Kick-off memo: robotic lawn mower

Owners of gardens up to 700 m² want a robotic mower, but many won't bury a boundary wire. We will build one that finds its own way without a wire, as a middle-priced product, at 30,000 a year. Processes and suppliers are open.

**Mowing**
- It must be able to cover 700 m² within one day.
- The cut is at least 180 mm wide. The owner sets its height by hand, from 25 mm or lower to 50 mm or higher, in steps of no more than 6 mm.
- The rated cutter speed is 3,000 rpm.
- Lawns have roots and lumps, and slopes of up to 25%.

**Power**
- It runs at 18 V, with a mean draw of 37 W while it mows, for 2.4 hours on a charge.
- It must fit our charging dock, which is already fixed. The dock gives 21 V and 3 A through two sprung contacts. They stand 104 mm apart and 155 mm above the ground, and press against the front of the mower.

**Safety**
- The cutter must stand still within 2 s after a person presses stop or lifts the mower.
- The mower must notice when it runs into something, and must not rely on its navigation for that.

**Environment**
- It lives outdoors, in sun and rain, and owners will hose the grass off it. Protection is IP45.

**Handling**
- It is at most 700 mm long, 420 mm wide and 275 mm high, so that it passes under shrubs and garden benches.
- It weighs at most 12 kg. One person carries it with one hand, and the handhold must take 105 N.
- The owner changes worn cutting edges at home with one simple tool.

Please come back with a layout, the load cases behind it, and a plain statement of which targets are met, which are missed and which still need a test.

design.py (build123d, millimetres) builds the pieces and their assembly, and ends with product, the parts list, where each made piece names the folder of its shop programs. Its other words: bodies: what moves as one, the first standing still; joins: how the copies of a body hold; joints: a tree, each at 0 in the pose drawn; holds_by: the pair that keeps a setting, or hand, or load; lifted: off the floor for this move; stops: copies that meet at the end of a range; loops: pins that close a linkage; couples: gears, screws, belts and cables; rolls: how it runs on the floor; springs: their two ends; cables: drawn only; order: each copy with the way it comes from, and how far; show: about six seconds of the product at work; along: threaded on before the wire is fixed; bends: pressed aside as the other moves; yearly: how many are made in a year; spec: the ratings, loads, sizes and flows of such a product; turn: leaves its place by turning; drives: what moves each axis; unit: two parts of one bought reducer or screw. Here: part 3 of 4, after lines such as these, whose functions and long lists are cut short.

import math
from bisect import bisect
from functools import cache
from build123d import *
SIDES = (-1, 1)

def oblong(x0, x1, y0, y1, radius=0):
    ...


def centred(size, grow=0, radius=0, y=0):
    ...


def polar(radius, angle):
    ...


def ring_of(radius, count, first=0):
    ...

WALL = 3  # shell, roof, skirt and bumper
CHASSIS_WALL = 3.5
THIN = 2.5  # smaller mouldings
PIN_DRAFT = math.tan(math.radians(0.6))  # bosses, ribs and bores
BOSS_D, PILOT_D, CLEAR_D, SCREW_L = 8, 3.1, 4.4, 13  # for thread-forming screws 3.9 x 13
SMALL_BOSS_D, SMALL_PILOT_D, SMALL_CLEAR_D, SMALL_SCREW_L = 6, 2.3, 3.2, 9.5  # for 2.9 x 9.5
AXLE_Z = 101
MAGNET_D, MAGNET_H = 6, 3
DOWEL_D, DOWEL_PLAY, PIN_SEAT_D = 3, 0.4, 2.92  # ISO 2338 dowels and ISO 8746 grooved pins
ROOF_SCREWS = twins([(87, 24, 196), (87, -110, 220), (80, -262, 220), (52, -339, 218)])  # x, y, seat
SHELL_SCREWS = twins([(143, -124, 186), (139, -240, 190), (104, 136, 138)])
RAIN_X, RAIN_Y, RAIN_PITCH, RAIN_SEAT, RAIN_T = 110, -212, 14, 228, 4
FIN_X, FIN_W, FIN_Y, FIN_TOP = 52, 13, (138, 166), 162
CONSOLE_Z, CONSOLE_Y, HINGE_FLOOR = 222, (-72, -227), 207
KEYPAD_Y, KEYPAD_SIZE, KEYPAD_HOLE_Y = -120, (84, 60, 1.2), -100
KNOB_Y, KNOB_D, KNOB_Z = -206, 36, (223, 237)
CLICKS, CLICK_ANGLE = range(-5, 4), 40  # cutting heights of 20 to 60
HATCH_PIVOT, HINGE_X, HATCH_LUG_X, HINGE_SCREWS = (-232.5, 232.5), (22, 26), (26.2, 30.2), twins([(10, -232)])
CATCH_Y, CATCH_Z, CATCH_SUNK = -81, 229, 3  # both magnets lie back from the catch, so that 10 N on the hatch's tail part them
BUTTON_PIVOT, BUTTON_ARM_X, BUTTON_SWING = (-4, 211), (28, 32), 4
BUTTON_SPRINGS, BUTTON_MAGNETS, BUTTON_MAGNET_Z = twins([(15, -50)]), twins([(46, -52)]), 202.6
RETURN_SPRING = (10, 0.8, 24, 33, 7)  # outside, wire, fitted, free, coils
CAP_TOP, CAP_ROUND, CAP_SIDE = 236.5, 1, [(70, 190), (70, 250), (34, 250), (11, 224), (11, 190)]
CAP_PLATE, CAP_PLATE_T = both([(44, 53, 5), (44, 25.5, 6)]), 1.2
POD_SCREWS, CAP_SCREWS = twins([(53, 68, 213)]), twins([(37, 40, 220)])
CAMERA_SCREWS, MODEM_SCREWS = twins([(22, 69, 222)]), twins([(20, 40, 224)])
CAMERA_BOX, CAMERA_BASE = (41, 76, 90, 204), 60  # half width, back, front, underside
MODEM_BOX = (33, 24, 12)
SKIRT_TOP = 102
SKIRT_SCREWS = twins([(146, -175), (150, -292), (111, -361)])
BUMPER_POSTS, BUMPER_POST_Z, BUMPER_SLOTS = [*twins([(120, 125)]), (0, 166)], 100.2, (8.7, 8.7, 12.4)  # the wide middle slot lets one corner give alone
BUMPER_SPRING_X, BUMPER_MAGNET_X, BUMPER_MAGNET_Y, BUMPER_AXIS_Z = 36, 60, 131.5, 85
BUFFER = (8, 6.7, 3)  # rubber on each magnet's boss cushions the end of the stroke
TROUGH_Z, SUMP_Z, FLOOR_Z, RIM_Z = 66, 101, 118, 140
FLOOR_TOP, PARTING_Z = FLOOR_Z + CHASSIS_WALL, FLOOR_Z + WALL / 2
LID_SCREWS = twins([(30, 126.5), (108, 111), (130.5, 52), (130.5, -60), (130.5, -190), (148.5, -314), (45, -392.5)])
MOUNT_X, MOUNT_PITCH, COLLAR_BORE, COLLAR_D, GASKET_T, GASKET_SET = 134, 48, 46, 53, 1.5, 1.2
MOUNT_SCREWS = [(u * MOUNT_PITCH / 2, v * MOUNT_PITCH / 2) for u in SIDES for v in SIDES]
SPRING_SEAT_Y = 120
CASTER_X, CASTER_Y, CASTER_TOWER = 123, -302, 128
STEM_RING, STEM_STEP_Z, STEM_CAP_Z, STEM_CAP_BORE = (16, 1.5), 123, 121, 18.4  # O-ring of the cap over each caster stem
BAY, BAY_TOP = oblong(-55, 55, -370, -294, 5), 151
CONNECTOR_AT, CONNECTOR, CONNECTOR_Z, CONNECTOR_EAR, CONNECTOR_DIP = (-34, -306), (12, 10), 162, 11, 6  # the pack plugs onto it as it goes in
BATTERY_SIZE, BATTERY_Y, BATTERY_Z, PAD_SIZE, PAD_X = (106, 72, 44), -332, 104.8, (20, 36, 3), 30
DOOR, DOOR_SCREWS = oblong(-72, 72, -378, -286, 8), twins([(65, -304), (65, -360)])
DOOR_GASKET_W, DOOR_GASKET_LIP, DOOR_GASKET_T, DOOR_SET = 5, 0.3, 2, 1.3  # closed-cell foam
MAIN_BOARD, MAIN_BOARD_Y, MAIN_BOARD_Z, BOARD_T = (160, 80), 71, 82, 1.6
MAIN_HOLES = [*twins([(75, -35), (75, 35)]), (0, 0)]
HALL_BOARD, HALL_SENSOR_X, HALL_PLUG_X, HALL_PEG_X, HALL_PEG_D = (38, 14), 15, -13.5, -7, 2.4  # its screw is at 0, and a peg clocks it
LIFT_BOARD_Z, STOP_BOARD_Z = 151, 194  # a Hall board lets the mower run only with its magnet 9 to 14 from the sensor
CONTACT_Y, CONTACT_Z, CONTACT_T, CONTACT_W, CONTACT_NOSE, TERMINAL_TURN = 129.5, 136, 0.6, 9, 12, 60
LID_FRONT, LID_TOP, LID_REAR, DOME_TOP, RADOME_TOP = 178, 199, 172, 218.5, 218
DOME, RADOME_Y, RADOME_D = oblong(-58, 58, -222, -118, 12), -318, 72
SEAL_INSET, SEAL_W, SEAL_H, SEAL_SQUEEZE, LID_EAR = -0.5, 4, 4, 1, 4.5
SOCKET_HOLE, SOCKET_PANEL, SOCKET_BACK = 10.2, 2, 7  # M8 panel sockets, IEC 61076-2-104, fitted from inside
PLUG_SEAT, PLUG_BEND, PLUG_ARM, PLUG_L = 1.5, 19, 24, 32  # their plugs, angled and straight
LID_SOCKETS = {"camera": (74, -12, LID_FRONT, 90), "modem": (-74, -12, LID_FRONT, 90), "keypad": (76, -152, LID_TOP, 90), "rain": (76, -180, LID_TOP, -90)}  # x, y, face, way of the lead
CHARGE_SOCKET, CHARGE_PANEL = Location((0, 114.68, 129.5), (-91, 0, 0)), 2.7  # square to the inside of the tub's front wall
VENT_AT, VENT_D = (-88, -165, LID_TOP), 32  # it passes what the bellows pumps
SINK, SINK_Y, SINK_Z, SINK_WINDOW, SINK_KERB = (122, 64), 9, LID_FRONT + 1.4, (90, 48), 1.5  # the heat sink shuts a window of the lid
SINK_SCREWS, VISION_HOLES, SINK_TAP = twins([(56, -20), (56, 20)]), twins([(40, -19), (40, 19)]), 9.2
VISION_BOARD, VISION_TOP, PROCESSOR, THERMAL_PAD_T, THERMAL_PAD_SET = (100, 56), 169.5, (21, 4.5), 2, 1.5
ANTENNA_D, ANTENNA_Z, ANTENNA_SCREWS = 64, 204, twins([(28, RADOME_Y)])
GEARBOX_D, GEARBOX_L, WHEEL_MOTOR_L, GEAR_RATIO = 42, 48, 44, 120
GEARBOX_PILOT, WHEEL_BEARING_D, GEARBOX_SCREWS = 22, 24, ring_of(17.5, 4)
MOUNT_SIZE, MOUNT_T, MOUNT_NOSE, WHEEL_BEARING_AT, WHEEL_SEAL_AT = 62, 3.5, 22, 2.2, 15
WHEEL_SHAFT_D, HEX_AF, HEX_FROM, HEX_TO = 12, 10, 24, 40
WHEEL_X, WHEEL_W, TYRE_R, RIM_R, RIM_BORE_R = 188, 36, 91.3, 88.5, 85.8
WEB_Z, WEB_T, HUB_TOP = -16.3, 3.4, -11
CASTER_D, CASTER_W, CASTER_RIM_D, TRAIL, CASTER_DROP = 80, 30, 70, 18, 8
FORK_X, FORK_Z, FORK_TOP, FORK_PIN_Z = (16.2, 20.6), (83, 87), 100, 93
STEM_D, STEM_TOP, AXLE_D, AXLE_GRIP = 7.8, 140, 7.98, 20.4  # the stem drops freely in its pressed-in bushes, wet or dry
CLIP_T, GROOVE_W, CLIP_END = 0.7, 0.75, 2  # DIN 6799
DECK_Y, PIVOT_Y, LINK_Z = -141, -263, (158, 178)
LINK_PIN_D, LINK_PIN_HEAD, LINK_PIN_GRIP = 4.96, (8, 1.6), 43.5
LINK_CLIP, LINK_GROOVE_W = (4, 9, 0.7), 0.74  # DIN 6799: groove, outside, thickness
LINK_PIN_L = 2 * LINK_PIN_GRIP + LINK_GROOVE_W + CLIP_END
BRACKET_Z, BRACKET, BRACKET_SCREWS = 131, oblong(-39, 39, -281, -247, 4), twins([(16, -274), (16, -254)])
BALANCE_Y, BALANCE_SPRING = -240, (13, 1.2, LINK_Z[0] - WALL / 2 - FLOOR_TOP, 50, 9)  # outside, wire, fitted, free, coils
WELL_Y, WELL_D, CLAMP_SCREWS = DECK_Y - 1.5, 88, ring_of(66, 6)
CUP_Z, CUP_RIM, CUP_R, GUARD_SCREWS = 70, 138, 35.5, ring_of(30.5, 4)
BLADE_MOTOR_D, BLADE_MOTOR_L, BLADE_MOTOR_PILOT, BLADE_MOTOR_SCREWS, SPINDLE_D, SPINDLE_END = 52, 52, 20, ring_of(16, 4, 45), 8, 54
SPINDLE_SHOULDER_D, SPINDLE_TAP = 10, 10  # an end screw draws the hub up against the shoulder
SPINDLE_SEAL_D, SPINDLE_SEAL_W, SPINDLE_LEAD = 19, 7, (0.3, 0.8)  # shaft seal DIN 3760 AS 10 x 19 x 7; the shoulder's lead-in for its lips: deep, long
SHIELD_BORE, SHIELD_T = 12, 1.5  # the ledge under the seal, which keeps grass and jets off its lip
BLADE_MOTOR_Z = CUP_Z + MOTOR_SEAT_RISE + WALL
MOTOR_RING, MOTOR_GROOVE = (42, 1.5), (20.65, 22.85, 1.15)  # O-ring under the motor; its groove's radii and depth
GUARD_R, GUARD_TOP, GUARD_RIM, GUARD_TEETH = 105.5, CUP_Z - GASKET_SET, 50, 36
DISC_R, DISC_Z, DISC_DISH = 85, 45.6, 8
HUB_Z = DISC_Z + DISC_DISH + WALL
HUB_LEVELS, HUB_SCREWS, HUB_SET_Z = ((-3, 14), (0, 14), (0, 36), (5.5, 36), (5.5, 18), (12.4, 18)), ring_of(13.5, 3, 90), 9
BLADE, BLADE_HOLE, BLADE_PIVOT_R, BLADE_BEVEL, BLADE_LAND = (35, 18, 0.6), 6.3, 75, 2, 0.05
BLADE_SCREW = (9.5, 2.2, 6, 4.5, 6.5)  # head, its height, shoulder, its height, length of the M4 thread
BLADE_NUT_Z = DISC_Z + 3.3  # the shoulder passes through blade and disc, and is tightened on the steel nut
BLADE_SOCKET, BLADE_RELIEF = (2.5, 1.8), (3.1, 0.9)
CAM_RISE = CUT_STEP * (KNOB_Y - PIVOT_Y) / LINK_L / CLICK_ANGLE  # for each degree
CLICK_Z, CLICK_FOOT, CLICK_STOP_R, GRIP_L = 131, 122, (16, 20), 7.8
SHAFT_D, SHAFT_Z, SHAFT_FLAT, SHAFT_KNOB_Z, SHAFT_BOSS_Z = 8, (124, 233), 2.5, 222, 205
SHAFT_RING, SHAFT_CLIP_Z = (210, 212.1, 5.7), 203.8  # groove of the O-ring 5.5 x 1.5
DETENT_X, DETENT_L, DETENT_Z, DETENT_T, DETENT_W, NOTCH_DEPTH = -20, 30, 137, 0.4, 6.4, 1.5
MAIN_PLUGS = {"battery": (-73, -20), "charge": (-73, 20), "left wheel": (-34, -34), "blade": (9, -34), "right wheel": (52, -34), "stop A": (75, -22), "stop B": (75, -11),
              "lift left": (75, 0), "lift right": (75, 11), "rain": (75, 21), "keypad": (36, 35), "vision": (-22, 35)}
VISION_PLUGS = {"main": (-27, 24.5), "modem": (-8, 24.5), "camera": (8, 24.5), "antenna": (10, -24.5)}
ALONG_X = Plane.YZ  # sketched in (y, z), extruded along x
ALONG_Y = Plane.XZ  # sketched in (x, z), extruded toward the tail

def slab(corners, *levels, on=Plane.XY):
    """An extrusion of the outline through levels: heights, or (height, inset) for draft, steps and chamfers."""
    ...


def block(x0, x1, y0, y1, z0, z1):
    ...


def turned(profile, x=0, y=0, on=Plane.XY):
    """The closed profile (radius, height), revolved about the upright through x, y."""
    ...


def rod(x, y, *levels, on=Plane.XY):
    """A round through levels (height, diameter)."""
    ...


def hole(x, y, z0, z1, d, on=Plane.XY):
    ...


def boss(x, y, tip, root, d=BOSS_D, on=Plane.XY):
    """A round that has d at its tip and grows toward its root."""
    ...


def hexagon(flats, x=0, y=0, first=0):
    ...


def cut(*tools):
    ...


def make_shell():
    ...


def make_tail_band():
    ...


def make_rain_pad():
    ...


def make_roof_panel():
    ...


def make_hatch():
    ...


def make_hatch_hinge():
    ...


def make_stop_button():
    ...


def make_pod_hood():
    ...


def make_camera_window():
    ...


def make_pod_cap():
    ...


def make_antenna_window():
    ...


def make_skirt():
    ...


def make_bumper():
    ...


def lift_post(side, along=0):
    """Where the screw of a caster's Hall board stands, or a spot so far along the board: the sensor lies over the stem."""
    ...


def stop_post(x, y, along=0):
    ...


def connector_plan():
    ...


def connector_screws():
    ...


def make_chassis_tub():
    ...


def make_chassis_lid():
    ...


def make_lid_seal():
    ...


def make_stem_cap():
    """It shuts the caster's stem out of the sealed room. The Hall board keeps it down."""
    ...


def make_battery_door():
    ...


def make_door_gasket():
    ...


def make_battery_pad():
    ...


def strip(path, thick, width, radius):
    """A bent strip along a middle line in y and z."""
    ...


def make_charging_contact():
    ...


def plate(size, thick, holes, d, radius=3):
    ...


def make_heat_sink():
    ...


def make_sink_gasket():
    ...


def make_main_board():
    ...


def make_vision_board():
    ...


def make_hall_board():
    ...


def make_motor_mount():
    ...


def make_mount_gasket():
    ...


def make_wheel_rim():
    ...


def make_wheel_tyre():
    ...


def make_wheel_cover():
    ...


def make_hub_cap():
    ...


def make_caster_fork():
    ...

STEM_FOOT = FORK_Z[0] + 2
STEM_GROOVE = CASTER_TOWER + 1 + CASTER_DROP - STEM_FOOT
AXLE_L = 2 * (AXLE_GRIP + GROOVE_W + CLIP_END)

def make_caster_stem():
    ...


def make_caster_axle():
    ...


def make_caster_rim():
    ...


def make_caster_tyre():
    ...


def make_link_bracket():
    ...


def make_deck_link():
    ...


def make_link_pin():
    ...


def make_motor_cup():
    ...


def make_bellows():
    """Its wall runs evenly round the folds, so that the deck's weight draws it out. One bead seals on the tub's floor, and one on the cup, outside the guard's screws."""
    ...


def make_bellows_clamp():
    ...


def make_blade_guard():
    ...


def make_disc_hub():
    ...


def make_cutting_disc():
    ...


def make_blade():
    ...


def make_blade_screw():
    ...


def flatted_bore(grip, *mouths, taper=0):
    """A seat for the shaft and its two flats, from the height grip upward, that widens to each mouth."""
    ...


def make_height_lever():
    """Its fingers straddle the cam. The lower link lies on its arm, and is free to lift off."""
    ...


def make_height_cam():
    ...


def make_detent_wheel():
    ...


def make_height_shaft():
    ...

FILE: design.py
def make_height_knob():
    low, high = KNOB_Z
    with BuildPart() as knob:
        add(rod(0, 0, (low, KNOB_D), (high - 1.5, KNOB_D - 1), (high, KNOB_D - 4)))
        cut(*[boss(x, y, low + 2, high + 1, 5) for x, y in ring_of(KNOB_D / 2 + 1.2, 12, 15)])  # flutes
        cut(rod(0, 0, (low - 1, KNOB_D - 6), (high - THIN, KNOB_D - 7)), block(-0.6, 0.6, 6, KNOB_D / 2, high - 0.5, high + 1))  # cored, with a pointer
        add(boss(0, 0, low, high - 1, 12.6))
        cut(flatted_bore(SHAFT_Z[1] - GRIP_L, low - 0.1, taper=PIN_DRAFT))
    return knob.part


def detent_path():
    """The middle line of the detent spring, from its root to its nose: y, z."""
    root, tip = DETENT_Z + DETENT_T / 2, CLICK_Z + WALL - NOTCH_DEPTH + DETENT_T / math.sqrt(2)
    return [(-DETENT_L - 4.5, root), (5 - DETENT_L, root), (-2.6, tip + 2.6), (0, tip), (3, tip + 3)]


def make_detent_spring():
    with BuildPart() as leaf:
        add(strip(detent_path(), DETENT_T, DETENT_W, 4 * DETENT_T))
        cut(hole(0, -DETENT_L, DETENT_Z - 1, DETENT_Z + 2, SMALL_CLEAR_D))
    return leaf.part


def make_coil_spring(sizes):
    outside, wire, fitted, _, _ = sizes
    with BuildPart() as spring:
        with BuildSketch():
            Circle(outside / 2)
            Circle(outside / 2 - wire, mode=Mode.SUBTRACT)
        extrude(amount=fitted)
    return spring.part


def make_return_spring():
    return make_coil_spring(RETURN_SPRING)


def make_balance_spring():
    return make_coil_spring(BALANCE_SPRING)


# ---------------------------------------------------------------- bought parts
def make_tapping_screw(d, length):
    head, high = 1.9 * d, 0.83 * d
    with BuildPart() as screw:
        add(rod(0, 0, (-length, 0.2 * d), (0.8 * d - length, d), (0, d), (0, head), (0.58 * high, head), (high, 0.66 * head)))
        cut(block(-d / 2, d / 2, -d / 9, d / 9, high / 2, high), block(-d / 9, d / 9, -d / 2, d / 2, high / 2, high))
    return screw.part


def make_machine_screw(d, length, head, high, crown):
    with BuildPart() as screw:
        add(rod(0, 0, (-length, 0.78 * d), (0.12 * d - length, d), (0, d), (0, head), (0.3 * high, head), (high, crown)))
        cut(slab(hexagon(0.62 * d), 0.4 * high, high))
    return screw.part


def make_countersunk_screw(d, length):
    with BuildPart() as screw:
        add(rod(0, 0, (-length, 0.8 * d), (0.1 * d - length, d), (-0.62 * d, d), (0, 2.24 * d)))
        cut(slab(hexagon(0.66 * d), -0.4 * d, 0))
    return screw.part


def make_set_screw(d, length):
    with BuildPart() as screw:
        add(rod(0, 0, (-length, 0.78 * d), (0.12 * d - length, d), (0, d)))
        cut(slab(hexagon(d / 2), -d / 2, 0))
    return screw.part


def make_nut(d, flats, high):
    with BuildPart() as nut:
        add(slab(hexagon(flats), 0, high))
        Hole(d / 2)
    return nut.part


def make_ring(bore, outside, high):
    with BuildPart() as ring:
        with BuildSketch():
            Circle(outside / 2)
            Circle(bore / 2, mode=Mode.SUBTRACT)
        extrude(amount=high)
    return ring.part


def make_clip(groove, outside, thick=CLIP_T):
    with BuildPart() as clip:
        add(make_ring(groove, outside, thick))
        cut(slab([(0, -0.4 * groove), (outside, -0.45 * groove), (outside, 0.45 * groove), (0, 0.4 * groove)], -1, 1))
    return clip.part


def make_dowel(length):
    with BuildPart() as dowel:
        add(rod(0, 0, (0, DOWEL_D - 0.6), (0.3, DOWEL_D), (length - 0.3, DOWEL_D), (length, DOWEL_D - 0.6)))
    return dowel.part


def make_grooved_pin(length):
    with BuildPart() as pin:
        with BuildSketch():
            Circle(DOWEL_D / 2)
            for side in SIDES:  # a ridge stands up on both sides of each groove
                with PolarLocations(1.39, 3, start_angle=17 * side - 90):
                    Circle(0.21)
            with PolarLocations(DOWEL_D / 2, 3, start_angle=-90):
                Rectangle(0.6, 0.6, rotation=45, mode=Mode.SUBTRACT)
        extrude(amount=0.9 - length)
        add([rod(0, 0, (-length, 2.3), (0.9 - length, 2.9)), rod(0, 0, (0, 5.2), (1.1, 4), (1.8, 1.6))])
    return pin.part


def make_magnet():
    with BuildPart() as magnet:
        add(rod(0, 0, (0, MAGNET_D - 0.4), (0.2, MAGNET_D), (MAGNET_H - 0.2, MAGNET_D), (MAGNET_H, MAGNET_D - 0.4)))
    return magnet.part


def make_o_ring(bore, cord):
    with BuildPart() as ring:
        Torus((bore + cord) / 2, cord / 2)
    return ring.part


def make_shaft_seal():
    with BuildPart() as seal:
        add(turned([(10.65, 0), (11, 0.7), (11, 6.3), (10.65, 7), (9.6, 7), (9.6, 2), (8.1, 2), (8.5, 6.2), (7.6, 6.6), (6, 5), (7.4, 2), (7.5, 0)]))
    return seal.part


def make_spindle_seal():
    """Its back lies on z = 0, beside the dust lip; the sprung lip faces the open side."""
    shaft, outer, width = SPINDLE_SHOULDER_D / 2, SPINDLE_SEAL_D / 2, SPINDLE_SEAL_W
    lips = [(1.9, 2), (1.9, 5.3), (2.3, 5.6), (2.1, 6.5), (1.5, 6.5), (0, 5), (1.2, 2.4), (1.2, 1.3), (0, 0.7), (0, 0.3), (1.5, 0)]  # off the shaft, height
    with BuildPart() as seal:
        with BuildSketch(Plane.XZ):
            Polygon((outer - 0.3, 0), (outer, 0.7), (outer, width - 0.7), (outer - 0.3, width), (outer - 1.2, width), (outer - 1.2, 2), *[(shaft + off, z) for off, z in lips], align=None)
            with Locations((shaft + 2.2, 4.6)):
                Circle(0.5)  # garter spring
        revolve(axis=Axis.Z)
    return seal.part


def make_flanged_bush():
    with BuildPart() as bush:
        add(turned([(4.02, 1), (7.5, 1), (7.5, 0), (5, 0), (5, -8.2), (4.7, -9), (4.02, -9)]))
    return bush.part


def make_vent():
    with BuildPart() as vent:
        add(rod(0, 0, (-9, VENT_D - 1), (-CHASSIS_WALL, VENT_D + 1.2), (-CHASSIS_WALL, VENT_D), (0, VENT_D), (0, VENT_D + 8), (9, VENT_D + 8), (11, VENT_D + 4)))
        cut(hole(0, 0, -10, 8.5, VENT_D - 2.4))
        cut(*[tool.rotate(Axis.Z, turn) for turn in range(0, 180, 30) for tool in (block(-3, 3, -25, 25, 3, 6.5), block(-1, 1, -25, 25, -10, -0.5))])  # outlets, and slits between its hooks
    return vent.part


def make_socket():
    with BuildPart() as socket:
        add(rod(0, 0, (-SOCKET_BACK, 10), (-2, 10), (-2, 13), (0, 13), (0, 10), (7.6, 10), (8, 9.2)))
        cut(turned([(2.7, 1), (4, 1), (4, 9), (0, 9), (0, 7.5), (2.7, 7.5)]))
    return socket.part


def make_plug(angled):
    with BuildPart() as plug:
        add(rod(0, 0, (0, 7.2), (0.4, 8), (6.5, 8), (6.5, 10), (11, 10), (11, 9.4), *([(PLUG_BEND + 4, 9.4), (PLUG_BEND + 5, 7.4)] if angled else [(PLUG_L - 8, 9.4), (PLUG_L, 6.5)])))
        if angled:
            add(rod(0, PLUG_BEND, (0, 7.6), (PLUG_ARM - 8, 7.6), (PLUG_ARM, 6.5), on=ALONG_X))
        cut(hole(0, 0, -1, 7, 5.6))
    return plug.part


def make_buffer():
    with BuildPart() as buffer:
        add(rod(0, 0, (-BUFFER[2], BUFFER[1]), (0, BUFFER[0])))
    return buffer.part


def make_ring_terminal():
    with BuildPart() as terminal:
        with BuildSketch():
            Circle(2.9)
            with Locations((5, 0)):
                Rectangle(8, 3)
            Circle(1.6, mode=Mode.SUBTRACT)
        extrude(amount=0.8)
        add(hole(0, 1.5, 6, 11, 3, ALONG_X))
    return terminal.part


def make_gearbox():
    with BuildPart() as case:
        add(rod(0, 0, (-GEARBOX_L, GEARBOX_D), (-0.5, GEARBOX_D), (0, GEARBOX_D - 1), (0, GEARBOX_PILOT), (2, GEARBOX_PILOT)))
        cut(rod(0, 0, (-GEARBOX_L, 6.1), (-26, 6.1), (-26, 30), (-14, 30), (-14, WHEEL_SHAFT_D + 0.06), (3, WHEEL_SHAFT_D + 0.06)), *[hole(x, y, -9, 0, 3) for x, y in GEARBOX_SCREWS])
    return case.part


def make_gearbox_output():
    with BuildPart() as output:
        add(rod(0, 0, (-25.9, 29.6), (-14.1, 29.6), (-14.1, WHEEL_SHAFT_D), (HEX_FROM, WHEEL_SHAFT_D)))
        add(slab(hexagon(HEX_AF), (HEX_FROM, 0), (HEX_TO - 0.6, 0), (HEX_TO, 0.6)))
        cut(hole(0, 0, HEX_TO - 15, HEX_TO, 6))
    return output.part


def make_wheel_motor():
    back = -GEARBOX_L - WHEEL_MOTOR_L
    with BuildPart() as motor:
        add(rod(0, 0, (back, GEARBOX_D - 3), (back + 1.5, GEARBOX_D - 0.4), (-GEARBOX_L, GEARBOX_D - 0.4)))
        cut(rod(0, 0, (back + 3, 6.06), (back + 10, 6.06), (back + 10, 23), (-GEARBOX_L - 6, 23), (-GEARBOX_L - 6, 6.06), (0, 6.06)))
    return motor.part


def make_wheel_motor_rotor():
    back = -GEARBOX_L - WHEEL_MOTOR_L
    with BuildPart() as rotor:
        add(rod(0, 0, (back + 3.1, 6), (back + 10.1, 6), (back + 10.1, 22), (-GEARBOX_L - 6.1, 22), (-GEARBOX_L - 6.1, 6), (-26.2, 6)))
    return rotor.part


def make_blade_motor():
    with BuildPart() as motor:
        add(rod(0, 0, (-2, BLADE_MOTOR_PILOT), (0, BLADE_MOTOR_PILOT), (0, BLADE_MOTOR_D), (BLADE_MOTOR_L - 3, BLADE_MOTOR_D), (BLADE_MOTOR_L, BLADE_MOTOR_D - 6)))
        cut(rod(0, 0, (-3, SPINDLE_SHOULDER_D + 0.05), (9, SPINDLE_SHOULDER_D + 0.05), (9, 29), (41, 29), (41, SPINDLE_D + 0.05), (49, SPINDLE_D + 0.05)), *[hole(x, y, 0, 8, 4) for x, y in BLADE_MOTOR_SCREWS])
    return motor.part


def make_blade_motor_rotor():
    end, shoulder, d = SPINDLE_END - BLADE_MOTOR_Z, HUB_Z + HUB_LEVELS[-1][0] - BLADE_MOTOR_Z, SPINDLE_D - 0.01
    with BuildPart() as rotor:
        add(rod(0, 0, (end, d - 1), (end + 0.5, d), (shoulder, d), (shoulder, SPINDLE_SHOULDER_D - 2 * SPINDLE_LEAD[0]), (shoulder + SPINDLE_LEAD[1], SPINDLE_SHOULDER_D),
                (9.1, SPINDLE_SHOULDER_D), (9.1, 28), (40.9, 28), (40.9, d), (48.9, d)))
        cut(block(SPINDLE_D / 2 - 0.5, 5, -5, 5, end, shoulder - 0.5), hole(0, 0, end, end + SPINDLE_TAP, 4))
    return rotor.part


def make_battery():
    with BuildPart() as pack:
        Box(*BATTERY_SIZE, align=(Align.CENTER, Align.CENTER, Align.MIN))
        fillet(pack.edges().filter_by(Axis.Z), 6)
        chamfer(pack.faces().sort_by(Axis.Z)[-1].edges(), 1.5)
        cut(slab([(x, y - BATTERY_Y, r) for x, y, r in connector_plan()], (BATTERY_SIZE[2] - CONNECTOR_DIP - 0.5, -0.1), (BATTERY_SIZE[2] + 1, -0.1)))  # its socket
    return pack.part


def make_battery_connector():
    (x, y), nose = CONNECTOR_AT, BATTERY_Z + BATTERY_SIZE[2] - CONNECTOR_DIP
    with BuildPart() as connector:
        add(slab(connector_plan(), (nose, 1.5), (nose + 2.5, 0), (CONNECTOR_Z, 0)))
        add(slab(oblong(x - CONNECTOR_EAR - 4, x + CONNECTOR_EAR + 4, y - CONNECTOR[1] / 2, y + CONNECTOR[1] / 2, 3), CONNECTOR_Z, CONNECTOR_Z + BOARD_T))
        cut(*[hole(*spot, CONNECTOR_Z - 1, CONNECTOR_Z + 3, SMALL_CLEAR_D) for spot in connector_screws()])
    return connector.part

def make_stereo_camera():
    half, back, front, under = CAMERA_BOX
    seat = CAMERA_SCREWS[0][2]
    with BuildPart() as camera:
        add([block(-half, half, back, front, under, seat), slab(oblong(-28, 28, 64, back + 1, 2), seat - 1.6, seat)])
        add([hole(side * CAMERA_BASE / 2, (under + seat) / 2, -front, -front - 5, 12, ALONG_Y) for side in SIDES])
        cut(*[hole(x, y, seat - 3, seat, SMALL_CLEAR_D) for x, y, _ in CAMERA_SCREWS])
    return camera.part


def make_modem():
    with BuildPart() as modem:
        add(slab(centred(MODEM_BOX, 0, 2.5), (-2.4, 0), (MODEM_BOX[2] - 3.4, 0), (MODEM_BOX[2] - 2.4, 1)))  # its potted case
        add(plate((50, 10), BOARD_T, [(x, 0) for x, _, _ in MODEM_SCREWS], SMALL_CLEAR_D, 4))
    return modem.part


def make_antenna():
    with BuildPart() as antenna:
        add([hole(0, 0, 0, BOARD_T, ANTENNA_D), slab(oblong(-18, 18, -18, 18, 3), BOARD_T, 9)])
        cut(*[hole(x, 0, -1, 3, SMALL_CLEAR_D) for x, _ in ANTENNA_SCREWS])
    return antenna.part


def make_keypad():
    with BuildPart() as keypad:
        with BuildSketch():
            RectangleRounded(*KEYPAD_SIZE[:2], 6)
        extrude(amount=KEYPAD_SIZE[2])
        with Locations((0, -8, KEYPAD_SIZE[2])), GridLocations(19, 0, 4, 1):
            Cone(6.5, 5.5, 0.6, align=(Align.CENTER, Align.CENTER, Align.MIN))
    return keypad.part


def make_square(side, high):
    with BuildPart() as square:
        Box(side, side, high, align=(Align.CENTER, Align.CENTER, Align.MIN))
    return square.part


# ---------------------------------------------------------------- places
def at(x=0, y=0, z=0, turn=0):
    return Location((x, y, z), (0, 0, turn))


def under(x, y, z, turn=0):
    """Upside down: for a screw that goes up from below."""
    return at(x, y, z, turn) * Location((0, 0, 0), (180, 0, 0))


def outward(side, x, y, z):
    """With its own z pointing out of the mower's side."""
    return Location((side * x, y, z), (0, side * 90, 0))


def forward(x, y, z):
    return Location((x, y, z), (-90, 0, 0))


PADS = [outward(side, MOUNT_X, 0, AXLE_Z) for side in SIDES]
WHEELS = [outward(side, WHEEL_X, 0, AXLE_Z) for side in SIDES]
CASTERS = [at(side * CASTER_X, CASTER_Y) for side in SIDES]
CASTER_ENDS = [caster * outward(end, 0, -TRAIL, CASTER_D / 2) for caster in CASTERS for end in SIDES]
LINK_PINS = [(y, z) for y in (PIVOT_Y, DECK_Y) for z in LINK_Z]
DECK = at(0, DECK_Y)
BLADE_TURNS = (30, 150, 270)
BLADES = [DECK * at(*polar(BLADE_PIVOT_R, turn), 0, turn) for turn in BLADE_TURNS]
HALL_BOARDS = [*[at(*lift_post(side), LIFT_BOARD_Z, 90 - 90 * side) for side in SIDES], *[under(*stop_post(x, y), STOP_BOARD_Z, 180 * (x > 0)) for x, y in BUTTON_MAGNETS]]
ELECTRODES = [(RAIN_X, RAIN_Y + side * RAIN_PITCH / 2) for side in SIDES]
VISION_Z = VISION_TOP - BOARD_T
TERMINAL_T = 0.8
CONTACT_TERMINALS = [at(side * FIN_X, CONTACT_Y, CONTACT_Z + CONTACT_T, 90 + side * TERMINAL_TURN) for side in SIDES]
SOCKETS = {name: at(x, y, face - SOCKET_PANEL, turn) for name, (x, y, face, turn) in LID_SOCKETS.items()}

if __name__ == "__main__":
    screw, small_screw = make_tapping_screw(3.9, SCREW_L), make_tapping_screw(2.9, SMALL_SCREW_L)
    m3, m4, motor_screw = make_machine_screw(3, 8, 5.6, 2.4, 3.2), make_machine_screw(4, 8, 7.6, 2.2, 3.1), make_machine_screw(4, 16, 8, 3.1, 4.9)
    link_clip, clip_6, magnet, grooved_pin, terminal = make_clip(*LINK_CLIP), make_clip(6, 12), make_magnet(), make_grooved_pin(10), make_ring_terminal()
    mount, mount_gasket, gearbox, output, wheel_motor, rotor = make_motor_mount(), make_mount_gasket(), make_gearbox(), make_gearbox_output(), make_wheel_motor(), make_wheel_motor_rotor()
    wheel_inner, wheel_outer, shaft_seal = make_ring(12, 15.8, 6), make_ring(15.9, WHEEL_BEARING_D, 6), make_shaft_seal()
    rim, tyre, cover, hub_cap = make_wheel_rim(), make_wheel_tyre(), make_wheel_cover(), make_hub_cap()
    wheel_washer, wheel_screw = make_ring(6.4, 12, 1.6), make_machine_screw(6, 20, 10.5, 3.3, 4.2)
    fork, stem, axle, caster_rim, caster_tyre = make_caster_fork(), make_caster_stem(), make_caster_axle(), make_caster_rim(), make_caster_tyre()
    caster_inner, caster_outer, spacer, bush, dowel = make_ring(8, 12.5, 7), make_ring(12.6, 22, 7), make_ring(8.1, 12, 1.5), make_flanged_bush(), make_dowel(16)
    stem_cap, stem_ring = make_stem_cap(), make_o_ring(*STEM_RING)
    link, link_pin, blade, blade_screw, blade_nut = make_deck_link(), make_link_pin(), make_blade(), make_blade_screw(), make_nut(4, 7, 5)
    return_spring, hall_board, contact, pad, buffer = make_return_spring(), make_hall_board(), make_charging_contact(), make_battery_pad(), make_buffer()
    socket, socket_nut, angled_plug = make_socket(), make_nut(10, 12, 2.5), make_plug(True)
    electrode, electrode_nut, large_washer = make_countersunk_screw(3, 12), make_nut(3, 5.5, 4), make_ring(4.3, 16, 1)
    assembly = Compound(children=[
        at() * make_chassis_tub(),  # Chassis tub-1
        at() * make_chassis_lid(),  # Chassis lid-1
        at(0, 0, RIM_Z - SEAL_SQUEEZE) * make_lid_seal(),  # Lid seal-1
        *[at(x, y, RIM_Z + LID_EAR) * screw for x, y in LID_SCREWS],  # Lid screw
        *[SOCKETS[name] * socket for name in ("camera", "modem", "rain")],  # Lid socket
        SOCKETS["keypad"] * socket,  # Keypad socket-1
        CHARGE_SOCKET * socket,  # Charging socket-1
        *[place * socket_nut for place in (*[each * at(0, 0, SOCKET_PANEL) for each in SOCKETS.values()], CHARGE_SOCKET * at(0, 0, CHARGE_PANEL))],  # Socket nut
        *[SOCKETS[name] * at(0, 0, PLUG_SEAT) * angled_plug for name in ("camera", "modem", "rain")],  # Cover plug
        SOCKETS["keypad"] * at(0, 0, PLUG_SEAT) * angled_plug,  # Keypad plug-1
        CHARGE_SOCKET * at(0, 0, PLUG_SEAT) * make_plug(False),  # Charging plug-1
        at(*VENT_AT) * make_vent(),  # Pressure vent-1
        at(0, BATTERY_Y, BATTERY_Z) * make_battery(),  # Battery-1
        *[at(side * PAD_X, BATTERY_Y - 6, BAY_TOP - PAD_SIZE[2]) * pad for side in SIDES],  # Battery pad
        at() * make_battery_connector(),  # Battery connector-1
        *[at(x, y, CONNECTOR_Z + BOARD_T) * small_screw for x, y in connector_screws()],  # Connector screw
        at() * make_battery_door(),  # Battery door-1
        at(0, 0, SUMP_Z - DOOR_GASKET_T) * make_door_gasket(),  # Door gasket-1
        *[under(x, y, SUMP_Z - DOOR_SET - WALL) * screw for x, y in DOOR_SCREWS],  # Door screw
        *[at(side * FIN_X) * contact for side in SIDES],  # Charging contact
        *[place * terminal for place in CONTACT_TERMINALS],  # Contact terminal
        *[at(side * FIN_X, CONTACT_Y, CONTACT_Z + CONTACT_T + TERMINAL_T) * small_screw for side in SIDES],  # Contact screw
        at(0, MAIN_BOARD_Y, MAIN_BOARD_Z) * make_main_board(),  # Main board-1
        *[at(x, MAIN_BOARD_Y + y, MAIN_BOARD_Z + BOARD_T) * small_screw for x, y in MAIN_HOLES],  # Main board screw
        *[place * hall_board for place in HALL_BOARDS],  # Hall board
        *[place * at(0, 0, BOARD_T) * small_screw for place in HALL_BOARDS],  # Hall board screw
        at(0, SINK_Y, SINK_Z) * make_heat_sink(),  # Heat sink-1
        at(0, SINK_Y, LID_FRONT) * make_sink_gasket(),  # Sink gasket-1
        *[at(x, SINK_Y + y, SINK_Z + THIN) * small_screw for x, y in SINK_SCREWS],  # Sink screw
        at(0, SINK_Y, VISION_Z) * make_vision_board(),  # Vision board-1
        at(0, SINK_Y, VISION_TOP) * make_square(*PROCESSOR),  # Vision processor-1
        at(0, SINK_Y, VISION_TOP + PROCESSOR[1]) * make_square(PROCESSOR[0], THERMAL_PAD_T),  # Thermal pad-1
        *[under(x, SINK_Y + y, VISION_Z) * m3 for x, y in VISION_HOLES],  # Vision board screw, thread lock
        at(0, RADOME_Y, ANTENNA_Z - BOARD_T) * make_antenna(),  # Satellite antenna-1
        *[under(x, y, ANTENNA_Z - BOARD_T) * small_screw for x, y in ANTENNA_SCREWS],  # Antenna screw
        *[place * mount for place in PADS],  # Motor mount
        *[place * at(0, 0, -GASKET_T) * mount_gasket for place in PADS],  # Mount gasket
        *[place * at(x, y, MOUNT_T) * screw for place in PADS for x, y in MOUNT_SCREWS],  # Mount screw
        *[place * gearbox for place in PADS],  # Wheel gearbox
        *[place * output for place in PADS],  # Wheel gearbox output
        *[place * wheel_motor for place in PADS],  # Wheel motor
        *[place * rotor for place in PADS],  # Wheel motor rotor
        *[place * at(x, y, MOUNT_T) * m3 for place in PADS for x, y in GEARBOX_SCREWS],  # Gearbox screw, thread lock
        *[place * at(0, 0, WHEEL_BEARING_AT) * wheel_inner for place in PADS],  # Wheel bearing inner ring
        *[place * at(0, 0, WHEEL_BEARING_AT) * wheel_outer for place in PADS],  # Wheel bearing outer ring
        *[place * under(0, 0, MOUNT_NOSE) * shaft_seal for place in PADS],  # Shaft seal
        *[place * rim for place in WHEELS],  # Wheel rim
        *[place * tyre for place in WHEELS],  # Wheel tyre
        *[place * cover for place in WHEELS],  # Wheel cover
        *[place * at(0, 0, HUB_TOP + THIN) * wheel_washer for place in WHEELS],  # Wheel washer
        *[place * at(0, 0, HUB_TOP + THIN + 1.6) * wheel_screw for place in WHEELS],  # Wheel screw, thread lock
        *[place * hub_cap for place in WHEELS],  # Hub cap
        *[place * end * bush for place in CASTERS for end in (under(0, 0, SUMP_Z), at(0, 0, CASTER_TOWER))],  # Caster bush
        *[place * fork for place in CASTERS],  # Caster fork
        *[place * at(0, 0, STEM_FOOT) * stem for place in CASTERS],  # Caster stem
        *[place * outward(1, -8, 0, FORK_PIN_Z) * dowel for place in CASTERS],  # Fork pin
        *[place * at(0, 0, STEM_FOOT + STEM_GROOVE, 90) * clip_6 for place in CASTERS],  # Stem clip
        *[place * at(0, 0, STEM_TOP) * magnet for place in CASTERS],  # Lift magnet
        *[place * at(0, 0, STEM_STEP_Z + 1.15) * stem_ring for place in CASTERS],  # Stem O ring
        *[place * stem_cap for place in CASTERS],  # Stem cap
        *[place * at(0, 0, -AXLE_L / 2) * axle for place in CASTER_ENDS[1::2]],  # Caster axle
        *[place * caster_rim for place in CASTER_ENDS[1::2]],  # Caster rim
        *[place * caster_tyre for place in CASTER_ENDS[1::2]],  # Caster tyre
        *[place * at(0, 0, CASTER_W / 2 - 7) * caster_inner for place in CASTER_ENDS],  # Caster bearing inner ring
        *[place * at(0, 0, CASTER_W / 2 - 7) * caster_outer for place in CASTER_ENDS],  # Caster bearing outer ring
        *[place * at(0, 0, CASTER_W / 2) * spacer for place in CASTER_ENDS],  # Caster spacer
        *[place * at(0, 0, AXLE_GRIP, 90) * clip_6 for place in CASTER_ENDS],  # Axle clip
        at() * make_link_bracket(),  # Link bracket-1
        *[at(x, y, BRACKET_Z + WALL) * screw for x, y in BRACKET_SCREWS],  # Bracket screw
        *[at(0, PIVOT_Y, z) * link for z in LINK_Z],  # Deck link
        *[outward(1, LINK_PIN_GRIP - LINK_PIN_L, y, z) * link_pin for y, z in LINK_PINS],  # Link pin
        *[outward(-1, LINK_PIN_GRIP, y, z) * at(turn=90) * link_clip for y, z in LINK_PINS],  # Link clip
        at(0, BALANCE_Y, FLOOR_TOP) * make_balance_spring(),  # Balance spring-1
        DECK * make_motor_cup(),  # Motor cup-1
        DECK * under(0, 0, CUP_Z + SHIELD_T + SPINDLE_SEAL_W) * make_spindle_seal(),  # Spindle seal-1
        DECK * at(0, 0, BLADE_MOTOR_Z - MOTOR_GROOVE[2] / 2) * make_o_ring(*MOTOR_RING),  # Motor O ring-1
        DECK * at(0, 0, BLADE_MOTOR_Z) * make_blade_motor(),  # Blade motor-1
        DECK * at(0, 0, BLADE_MOTOR_Z) * make_blade_motor_rotor(),  # Blade motor rotor-1
        *[DECK * under(x, y, CUP_Z) * motor_screw for x, y in BLADE_MOTOR_SCREWS],  # Blade motor screw, thread lock
        DECK * make_bellows(),  # Bellows-1
        at(0, WELL_Y, FLOOR_Z - GASKET_SET) * make_bellows_clamp(),  # Bellows clamp-1
        *[under(x, WELL_Y + y, FLOOR_Z - GASKET_SET - THIN) * small_screw for x, y in CLAMP_SCREWS],  # Clamp screw
        DECK * make_blade_guard(),  # Blade guard-1
        *[DECK * under(x, y, GUARD_TOP - THIN) * small_screw for x, y in GUARD_SCREWS],  # Guard screw
        DECK * at(0, 0, HUB_Z) * make_disc_hub(),  # Disc hub-1
        DECK * outward(1, SPINDLE_D / 2 + 4.5, 0, HUB_Z + HUB_SET_Z) * make_set_screw(4, 5),  # Hub set screw, thread lock-1
        DECK * under(0, 0, HUB_Z + HUB_LEVELS[0][0]) * make_ring(4.3, 12, 1),  # Hub washer-1
        DECK * under(0, 0, HUB_Z + HUB_LEVELS[0][0] - 1) * m4,  # Hub screw, thread lock-1
        DECK * make_cutting_disc(),  # Cutting disc-1
        *[DECK * under(x, y, DISC_Z + DISC_DISH) * m4 for x, y in HUB_SCREWS],  # Disc screw, thread lock
        *[place * at(0, 0, BLADE_NUT_Z - BLADE_SCREW[3]) * blade for place in BLADES],  # Blade
        *[place * at(0, 0, BLADE_NUT_Z) * blade_screw for place in BLADES],  # Blade screw
        *[DECK * at(*polar(BLADE_PIVOT_R, turn), BLADE_NUT_Z) * blade_nut for turn in BLADE_TURNS],  # Blade nut
        at(0, PIVOT_Y, LINK_Z[0]) * make_height_lever(),  # Height lever-1
        at(0, KNOB_Y) * make_height_cam(),  # Height cam-1
        at(0, KNOB_Y) * make_detent_wheel(),  # Detent wheel-1
        at(0, KNOB_Y, SHAFT_Z[0]) * make_height_shaft(),  # Height shaft-1
        at(0, KNOB_Y, SHAFT_CLIP_Z) * clip_6,  # Shaft clip-1
        at(0, KNOB_Y, sum(SHAFT_RING[:2]) / 2) * make_o_ring(5.5, 1.5),  # Shaft O ring-1
        at(0, KNOB_Y) * make_height_knob(),  # Height knob-1
        at(DETENT_X, KNOB_Y) * make_detent_spring(),  # Detent spring-1
        at(DETENT_X, KNOB_Y - DETENT_L, DETENT_Z + DETENT_T) * small_screw,  # Detent screw-1
        at() * make_shell(),  # Shell-1
        *[under(x, y, seat - THIN) * screw for x, y, seat in SHELL_SCREWS],  # Shell screw
        at() * make_tail_band(),  # Tail band-1
        at(RAIN_X, RAIN_Y, RAIN_SEAT) * make_rain_pad(),  # Rain sensor pad-1
        *[at(x, y, RAIN_SEAT + RAIN_T) * electrode for x, y in ELECTRODES],  # Rain electrode
        *[under(x, y, RAIN_SEAT - THIN, 180) * terminal for x, y in ELECTRODES],  # Rain terminal
        *[under(x, y, RAIN_SEAT - THIN - TERMINAL_T) * electrode_nut for x, y in ELECTRODES],  # Electrode nut
        at() * make_roof_panel(),  # Roof panel-1
        *[under(x, y, seat - THIN) * screw for x, y, seat in ROOF_SCREWS],  # Roof screw
        at(0, KEYPAD_Y, CONSOLE_Z) * make_keypad(),  # Keypad-1
        at() * make_hatch(),  # Hatch-1
        at() * make_hatch_hinge(),  # Hatch hinge-1
        *[under(x, y, HINGE_FLOOR - THIN) * screw for x, y in HINGE_SCREWS],  # Hinge screw
        *[outward(side, HATCH_LUG_X[1] - 0.1, *HATCH_PIVOT) * grooved_pin for side in SIDES],  # Hatch pin
        *[place * magnet for place in (at(0, CATCH_Y, CATCH_Z - CATCH_SUNK - MAGNET_H), at(0, CATCH_Y, CATCH_Z + CATCH_SUNK + 0.1))],  # Catch magnet
        at() * make_stop_button(),  # Stop button-1
        *[outward(-side, -BUTTON_ARM_X[0], *BUTTON_PIVOT) * grooved_pin for side in SIDES],  # Button pin
        *[at(x, y, BUTTON_MAGNET_Z + 0.1) * magnet for x, y in BUTTON_MAGNETS],  # Button magnet
        *[at(x, y, LID_TOP) * return_spring for x, y in BUTTON_SPRINGS],  # Button spring
        at() * make_pod_hood(),  # Pod hood-1
        at() * make_camera_window(),  # Camera window-1
        at() * make_stereo_camera(),  # Stereo camera-1
        at() * make_pod_cap(),  # Pod cap-1
        at(0, 0, CAP_TOP - CAP_PLATE_T) * make_antenna_window(),  # Antenna window-1
        at(0, MODEM_SCREWS[0][1], MODEM_SCREWS[0][2] - BOARD_T) * make_modem(),  # Radio module-1
        *[under(x, y, seat - BOARD_T) * small_screw for x, y, seat in CAMERA_SCREWS + MODEM_SCREWS],  # Module screw
        *[under(x, y, seat - THIN) * screw for x, y, seat in POD_SCREWS + CAP_SCREWS],  # Pod screw
        at() * make_skirt(),  # Skirt-1
        *[under(x, y, SKIRT_TOP - WALL) * screw for x, y in SKIRT_SCREWS],  # Skirt screw
        at() * make_bumper(),  # Bumper-1
        *[forward(side * BUMPER_MAGNET_X, BUMPER_MAGNET_Y + 0.1, BUMPER_AXIS_Z) * magnet for side in SIDES],  # Bumper magnet
        *[forward(side * BUMPER_MAGNET_X, BUMPER_MAGNET_Y, BUMPER_AXIS_Z) * buffer for side in SIDES],  # Bumper buffer
        *[forward(side * BUMPER_SPRING_X, SPRING_SEAT_Y, BUMPER_AXIS_Z) * return_spring for side in SIDES],  # Bumper spring
        *[under(x, y, BUMPER_POST_Z) * large_washer for x, y in BUMPER_POSTS],  # Bumper washer
        *[under(x, y, BUMPER_POST_Z - 1) * screw for x, y in BUMPER_POSTS],  # Bumper screw
    ])


# ---------------------------------------------------------------- the product
GREY, DARK, BLACK = "#8f8c92 plastic", "#3c3b3e plastic", "#1d1c1e plastic"
UP, DOWN, FORE, AFT, RIGHT, LEFT = [0, 0, 1], [0, 0, -1], [0, 1, 0], [0, -1, 0], [1, 0, 0], [-1, 0, 0]
HANDS = (("left", 1, LEFT, RIGHT), ("right", 2, RIGHT, LEFT))  # name, number of the copy, outward, inward
HATCH_OPEN = 102
LEVER_RATIO = round(math.degrees(CAM_RISE / (KNOB_Y - PIVOT_Y)), 4)
KNOB_RANGE = [CLICKS[0] * CLICK_ANGLE, CLICKS[-1] * CLICK_ANGLE]
GEARMOTOR = "brushless motor 18 V 20 W 4300 rpm with Hall encoder on a 42 mm three-stage planetary gearbox 120:1"
BLADE_MOTOR = "brushless motor 18 V 50 W 3000 rpm, 52 mm, with Hall encoder, two sealed bearings and a hardened, ground stainless shaft"


def made(folder, material, finish, **more):
    return {"folder": folder, "material": material, "finish": finish, **more}


def unit(name, material, finish, grams, **more):
    return {"bought": name, "material": material, "finish": finish, "grams": grams, **more}


def thread(d, pitch, start, end, male=False):
    return {"male": male, "d": d, "pitch": pitch, "from": list(start), "to": list(end)}


def copies(name, count, first=1):
    return [f"{name}-{k}" for k in range(first, first + count)]


def put(names, way=None, travel=30, **more):
    return {"put": [names] if isinstance(names, str) else names, **({"from": way, "travel": travel} if way else {}), **more}


def joined(name, other, count, how):
    """Each copy of a piece to one copy, or to the copy of the same number."""
    return [[copy, other if other[-1].isdigit() else f"{other}-{k + 1}", how] for k, copy in enumerate(copies(name, count))]


def hinge(name, on, moves, point, axis, **more):
    return {"name": name, "type": "hinge", "on": on, "moves": moves, "at": list(point), "axis": axis, **more}


def drive_steps(hand, k, out, inward):
    return [{"group": f"{hand} drive", "steps": [
        put(f"Motor mount-{k}"), put([f"Wheel bearing outer ring-{k}", f"Wheel bearing inner ring-{k}"], inward),
        put([f"{part}-{k}" for part in ("Wheel gearbox", "Wheel gearbox output", "Wheel motor", "Wheel motor rotor")], inward, 50),
        put(copies("Gearbox screw, thread lock", 4, 4 * k - 3), out), put(f"Shaft seal-{k}", out), put(f"Mount gasket-{k}", inward, 100)]},
        put(f"@{hand} drive", out, 110), put(copies("Mount screw", 4, 4 * k - 3), out)]


def caster_steps(hand, k):
    return [{"group": f"{hand} caster wheel", "steps": [
        put(f"Caster rim-{k}"), put(f"Caster tyre-{k}", in_place="poured"),
        *[put([f"Caster bearing outer ring-{n}", f"Caster bearing inner ring-{n}"], way) for n, way in ((2 * k - 1, LEFT), (2 * k, RIGHT))]]},
        {"group": f"{hand} caster", "steps": [
            put(f"Caster fork-{k}"), put(f"Caster stem-{k}", UP), put(f"Fork pin-{k}", RIGHT), put(f"Lift magnet-{k}", UP), put(f"@{hand} caster wheel", DOWN, 60),
            put(copies("Caster spacer", 2, 2 * k - 1), DOWN, 50), put(f"Caster axle-{k}", RIGHT, 50), put(copies("Axle clip", 2, 2 * k - 1), AFT, 15)]},
        put(f"@{hand} caster", DOWN, 60), put(f"Stem clip-{k}", path=[[0, -12, 0], [0, 0, 40]])]


def pinned(k):
    return [put(f"Link pin-{k}", RIGHT, 95), put(f"Link clip-{k}", AFT, 10)]


def wheel_steps(hand, k, out):
    return [{"group": f"{hand} wheel", "steps": [put(f"Wheel rim-{k}"), put(f"Wheel tyre-{k}", out, 45), put(f"Wheel cover-{k}", out)]},
            put(f"@{hand} wheel", out, 50), put(f"Wheel washer-{k}", out), put(f"Wheel screw, thread lock-{k}", out), put(f"Hub cap-{k}", out)]


def laid(d, finish, *corners, on="chassis"):
    """A cable that is laid from corner to corner, with bends of 3.5 diameters."""
    spots = [Vector(corner) for corner in corners]
    ways = [(b - a).normalized() for a, b in zip(spots, spots[1:])]
    stations = [(spots[0], ways[0])]
    for spot, come, go in zip(spots[1:], ways, ways[1:]):
        run = 3.5 * d * math.tan(math.radians(come.get_angle(go)) / 2)
        stations += [(spot - come * run, come), (spot + go * run, go)]
    stations += [(spots[-1], ways[-1])]
    return {"d": d, "finish": finish, "through": [[on, [round(v, 2) for v in spot], [round(v, 3) for v in way]] for spot, way in stations]}


def three_wires(first, *corners):
    """Supply, signal and ground of a Hall board, side by side."""
    *corners, last = corners
    return [laid(1.2, finish, Vector(first) + (0, 2 * k, 0), *[Vector(corner) + Vector(1.2, 2, 1.2) * k for corner in corners], Vector(last) + (0, 2 * k, 0))
            for k, finish in zip((-1, 0, 1), (RED, WIRE, SHEATH))]


def into(plug, high, rise, shift=0):
    """The last two corners of a cable that comes down into a plug of the main board."""
    x, y = MAIN_PLUGS[plug]
    return [(x, MAIN_BOARD_Y + y + shift, z) for z in (rise, MAIN_BOARD_Z + BOARD_T + high)]


def before(plug, out=2.5):
    """A spot so far out from a side plug of the vision board."""
    x, y = VISION_PLUGS[plug]
    return x, SINK_Y + y + math.copysign(out, y), VISION_TOP + 2


def behind(socket, *lengths):
    """Corners on a socket's axis: its back, and so far further in."""
    return [(socket * at(0, 0, -SOCKET_BACK - length)).position for length in (0, *lengths)]


def arm(name, length):
    """The last two corners of a lead that runs into an angled plug on the lid."""
    return [(SOCKETS[name] * at(PLUG_ARM + out, 0, PLUG_SEAT + PLUG_BEND)).position for out in (length, 0)]


SHEATH, RED, WIRE = "black rubber", "red plastic", "grey plastic"
PH, VH, MICRO_FIT = 5.7, 9.4, 9.9  # heights of the plugs
blade_lead = laid(4.5, SHEATH, (-12, DECK_Y + 18, BLADE_MOTOR_Z + BLADE_MOTOR_L), (-12, DECK_Y + 18, 152), (6, DECK_Y + 18, 152), on="deck")  # then a free loop for the deck's travel
blade_lead["through"] += laid(4.5, SHEATH, (10, -46, 146), (-20, -46, 146), (-14, -12, 134), *into("blade", MICRO_FIT, 130))["through"]
cables = [
    laid(4, RED, (CONNECTOR_AT[0], CONNECTOR_AT[1] + CONNECTOR[1] / 2, 158), (CONNECTOR_AT[0], -288, 158), (-66, -280, 158), (-66, -220, 134), (-66, -20, 134), *into("battery", VH, 134)),
    *[laid(2, finish, *[(terminal * at(out, 0, 1.5)).position for out in (11, 32)], (side * 17, 166, 135), *[(CHARGE_SOCKET * at(side * 1.1, 0, PLUG_SEAT + PLUG_L + out)).position for out in (16, 0)])
      for side, finish, terminal in zip(SIDES, (RED, SHEATH), CONTACT_TERMINALS)],
    laid(4, RED, *behind(CHARGE_SOCKET, 16.7), *into("charge", VH, 130)),
    laid(4.5, SHEATH, (GEARBOX_L + WHEEL_MOTOR_L - MOUNT_X, -10, 110), (-16, -10, 110), *into("left wheel", MICRO_FIT, 116)),
    laid(4.5, SHEATH, (MOUNT_X - GEARBOX_L - WHEEL_MOTOR_L, -10, 110), (16, -10, 110), (22, 34, 116), *into("right wheel", MICRO_FIT, 116)),
    blade_lead,
    *[wire for side, way in zip(SIDES, ([(-86, 99, 112), (50, 99, 112), *into("lift left", PH, 108)], into("lift right", PH, 118))) for x, _ in [lift_post(side, HALL_PLUG_X)]
      for wire in three_wires((x, CASTER_Y, LIFT_BOARD_Z + BOARD_T + PH), (x, CASTER_Y, 164), (x, -280, 164), (side * 90, -240, 131), (side * 90, 40, 131), *way)],
    # The leads from the lid to the main board are long enough to be plugged in with the lid held 120 above the tub
    *[wire for (x, y), way in zip((stop_post(*spot, HALL_PLUG_X) for spot in BUTTON_MAGNETS),
                                  ([(-74.5, -52, 145), (-40, 30, 144), *into("stop B", PH, 146)], [(74.5, -52, 144), (14, -20, 140), *into("stop A", PH, 138)]))
      for wire in three_wires((x, y, STOP_BOARD_Z - BOARD_T - PH), *way)],
    laid(4, WIRE, *behind(SOCKETS["keypad"], 36), (104, -100, 150), (104, 30, 150), (36, 78, 128), *into("keypad", PH, 126)),
    laid(3.5, WIRE, *behind(SOCKETS["rain"], 48), (108, -120, 140), (108, 40, 136), *into("rain", PH, 126)),
    laid(3.5, WIRE, before("main"), before("main", 15.5), (*before("main", 15.5)[:2], 140), (-44, 8, 136), (-4, 8, 124), (-8, 70, 120), *into("vision", PH, 120)),
    *[laid(2.6, SHEATH, *behind(SOCKETS[name], 18), (VISION_PLUGS[name][0], before(name, 12)[1], 151), before(name, 12), before(name)) for name in ("camera", "modem")],
    laid(2.6, SHEATH, (14, -305, ANTENNA_Z - BOARD_T), (14, -305, 163), (58, -285, 163), (58, -62, 163), before("antenna", 28)[:2] + (163,), before("antenna", 10), before("antenna")),
    # The leads of the cover lie in loops on the lid, so that it can be lifted by 150 and their plugs unscrewed
    laid(4, WIRE, (0, KEYPAD_HOLE_Y, CONSOLE_Z), (0, KEYPAD_HOLE_Y, 207), (-50, -106, 207), (-50, -74, 207), (76, -74, 207), *arm("keypad", 22)),
    *[laid(2, WIRE, (x - 11, y, RAIN_SEAT - THIN - 1.5), (90 + 1.5 * side, y, RAIN_SEAT - THIN - 1.5), (90 + 1.5 * side, -140, z), (108, -140, z), (108, -246, z), (76, -246, z),
           *[corner + (0, 0, 1.1 * side) for corner in arm("rain", 14)])
      for (x, y), side in zip(ELECTRODES, SIDES) for z in [207 + 1.5 * side]],
    laid(3.5, SHEATH, (2, CAMERA_BOX[1], 216), (2, 62, 216), (2, 62, 186), (28, 98, 170), (72, 98, 168), *arm("camera", 22)),
    laid(3.5, SHEATH, (-2, 49.5, MODEM_SCREWS[0][2] - 4), (-2, 49.5, 190), (-28, 98, 170), (-72, 98, 168), *arm("modem", 22)),
]

product = {
    "name": "Robotic lawn mower",
    "yearly": 30000,
    "pieces": {
        "Chassis tub": made("chassis_tub", "PP-GF30", "#2a2a2c plastic"),
        "Chassis lid": made("chassis_lid", "PP-GF30", "#2a2a2c plastic"),
        "Lid seal": made("lid_seal", "silicone", "white rubber"),
        "Stem cap": made("stem_cap", "acetal (POM)", "white plastic"),
        "Battery door": made("battery_door", "PP-GF30", "#2a2a2c plastic"),
        "Door gasket": made("door_gasket", "foam", "black foam"),  # closed-cell EPDM
        "Battery pad": made("battery_pad", "foam", "dark grey foam"),
        "Charging contact": made("charging_contact", "phosphor bronze", "nickel"),
        "Main board": made("main_board", "FR4", "green"),
        "Vision board": made("vision_board", "FR4", "green"),
        "Hall board": made("hall_board", "FR4", "green"),

        "Heat sink": made("heat_sink", "aluminium A380", "black paint", threads=[thread(3, 0.5, (x, y, z), (x, y, z + 7.5)) for x, y in VISION_HOLES for z in [VISION_TOP - SINK_Z]]),
        "Sink gasket": made("sink_gasket", "foam", "black foam"),  # closed-cell EPDM
        "Motor mount": made("motor_mount", "PBT-GF30", BLACK),
        "Mount gasket": made("mount_gasket", "rubber EPDM", "black rubber"),
        "Wheel rim": made("wheel_rim", "PA6-GF30", "#b8401c plastic"),
        "Wheel tyre": made("wheel_tyre", "TPU", "black rubber"),
        "Wheel cover": made("wheel_cover", "ASA", BLACK),
        "Hub cap": made("hub_cap", "ASA", BLACK),
        "Caster fork": made("caster_fork", "PA6-GF30", BLACK),
        "Caster stem": made("caster_stem", "stainless steel 303", "stainless steel"),
        "Caster axle": made("caster_axle", "stainless steel 303", "stainless steel"),
        "Caster rim": made("caster_rim", "PA6-GF30", BLACK),
        "Caster tyre": made("caster_tyre", "TPU", "black rubber"),
        "Link bracket": made("link_bracket", "PA6-GF30", BLACK),
        "Deck link": made("deck_link", "PA6-GF30", "grey plastic"),
        "Link pin": made("link_pin", "stainless steel 304", "stainless steel"),
        "Balance spring": made("balance_spring", "stainless steel 304", "stainless steel"),
        "Motor cup": made("motor_cup", "PP-GF30", BLACK),
        "Bellows": made("bellows", "rubber EPDM", "black rubber"),
        "Bellows clamp": made("bellows_clamp", "PP-GF30", BLACK),
        "Blade guard": made("blade_guard", "PP-GF30", BLACK),
        "Disc hub": made("disc_hub", "aluminium 6061-T6", "aluminium", threads=[*[thread(4, 0.7, (x, y, 0), (x, y, 5.5)) for x, y in HUB_SCREWS], thread(4, 0.7, (9, 0, HUB_SET_Z), (4, 0, HUB_SET_Z))]),
        "Cutting disc": made("cutting_disc", "PA6-GF30", DARK),
        "Blade": made("blade", "stainless steel 420", "stainless steel"),
        "Blade screw": made("blade_screw", "stainless steel 304", "stainless steel", threads=[thread(4, 0.7, (0, 0, BLADE_RELIEF[1]), (0, 0, BLADE_SCREW[4]), True)]),
        "Height cam": made("height_cam", "acetal (POM)", "white plastic"),
        "Height lever": made("height_lever", "PA6-GF30", BLACK),
        "Detent wheel": made("detent_wheel", "acetal (POM)", "white plastic"),
        "Height shaft": made("height_shaft", "stainless steel 303", "stainless steel"),
        "Height knob": made("height_knob", "ASA", GREY),
        "Detent spring": made("detent_spring", "stainless spring steel 301", "stainless steel", flexible=True),
        "Shell": made("shell", "ASA", GREY),
        "Tail band": made("tail_band", "ASA", "#a09ea3 plastic"),
        "Rain sensor pad": made("rain_pad", "ASA", DARK),
        "Roof panel": made("roof_panel", "ASA", DARK),
        "Hatch": made("hatch", "PC", "#2c2b2e plastic"),
        "Hatch hinge": made("hatch_hinge", "PA6-GF30", BLACK),
        "Stop button": made("stop_button", "ASA", "#b81a20 plastic"),
        "Button spring": made("return_spring", "stainless steel 304", "stainless steel"),
        "Pod hood": made("pod_hood", "ASA", GREY),
        "Camera window": made("camera_window", "PC", "#141416 plastic"),  # clear in front of the lenses, and masked black from behind elsewhere
        "Pod cap": made("pod_cap", "ASA", "#a09ea3 plastic"),
        "Antenna window": made("antenna_window", "PC", "#2c2b2e plastic"),
        "Skirt": made("skirt", "ASA", BLACK),
        "Bumper": made("bumper", "ASA", BLACK),
        "Bumper spring": made("return_spring", "stainless steel 304", "stainless steel"),
        **{f"{name} screw": {"bought": "TAPPING 3.9x13", "finish": "stainless steel"} for name in ("Lid", "Door", "Mount", "Bracket", "Shell", "Roof", "Hinge", "Pod", "Skirt", "Bumper")},
        **{f"{name} screw": {"bought": "TAPPING 2.9x9.5", "finish": "stainless steel"} for name in ("Contact", "Main board", "Hall board", "Sink", "Antenna", "Connector", "Clamp", "Guard", "Detent", "Module")},
        # Thread lock is a polyamide patch to DIN 267-28, which is harmless to the plastics
        "Vision board screw, thread lock": {"bought": "ISO7045 M3x8", "finish": "stainless steel"},
        "Gearbox screw, thread lock": unit("self-sealing pan head screw M3 x 8 with an O-ring under its head", "stainless steel 304", "stainless steel", 0.7, threads=[thread(3, 0.5, (0, 0, 0), (0, 0, -8), True)]),
        "Blade motor screw, thread lock": unit("self-sealing pan head screw M4 x 16 with an O-ring under its head", "stainless steel 304", "stainless steel", 2.4, threads=[thread(4, 0.7, (0, 0, 0), (0, 0, -16), True)]),
        **{name: {"bought": "ISO7380 M4x8", "finish": "stainless steel"} for name in ("Disc screw, thread lock", "Hub screw, thread lock")},
        **{f"{name} clip": {"bought": "DIN6799 6", "finish": "stainless steel"} for name in ("Stem", "Axle", "Shaft")},
        **{f"{name} magnet": {"bought": "MAGNET 6x3"} for name in ("Lift", "Catch", "Button", "Bumper")},
        **{f"{name} pin": unit("grooved pin 3 x 10, round head, stainless steel, ISO 8746", "stainless steel 303", "stainless steel", 0.73) for name in ("Hatch", "Button")},
        **{f"Wheel bearing {ring} ring": {"bought": "BEARING 6901-2RS"} for ring in ("inner", "outer")},
        **{f"Caster bearing {ring} ring": {"bought": "BEARING 608-2RS"} for ring in ("inner", "outer")},
        **{f"{name} terminal": unit("crimp ring terminal M3, bare", "copper", "tin", 0.6) for name in ("Contact", "Rain")},
        "Link clip": {"bought": "DIN6799 4", "finish": "stainless steel"},
        "Fork pin": {"bought": "ISO2338 3x16", "finish": "stainless steel"},
        "Wheel screw, thread lock": {"bought": "ISO7380 M6x20", "finish": "stainless steel"},
        "Wheel washer": {"bought": "ISO7089 M6", "finish": "stainless steel"},
        "Hub set screw, thread lock": {"bought": "ISO4026 M4x5", "finish": "stainless steel"},
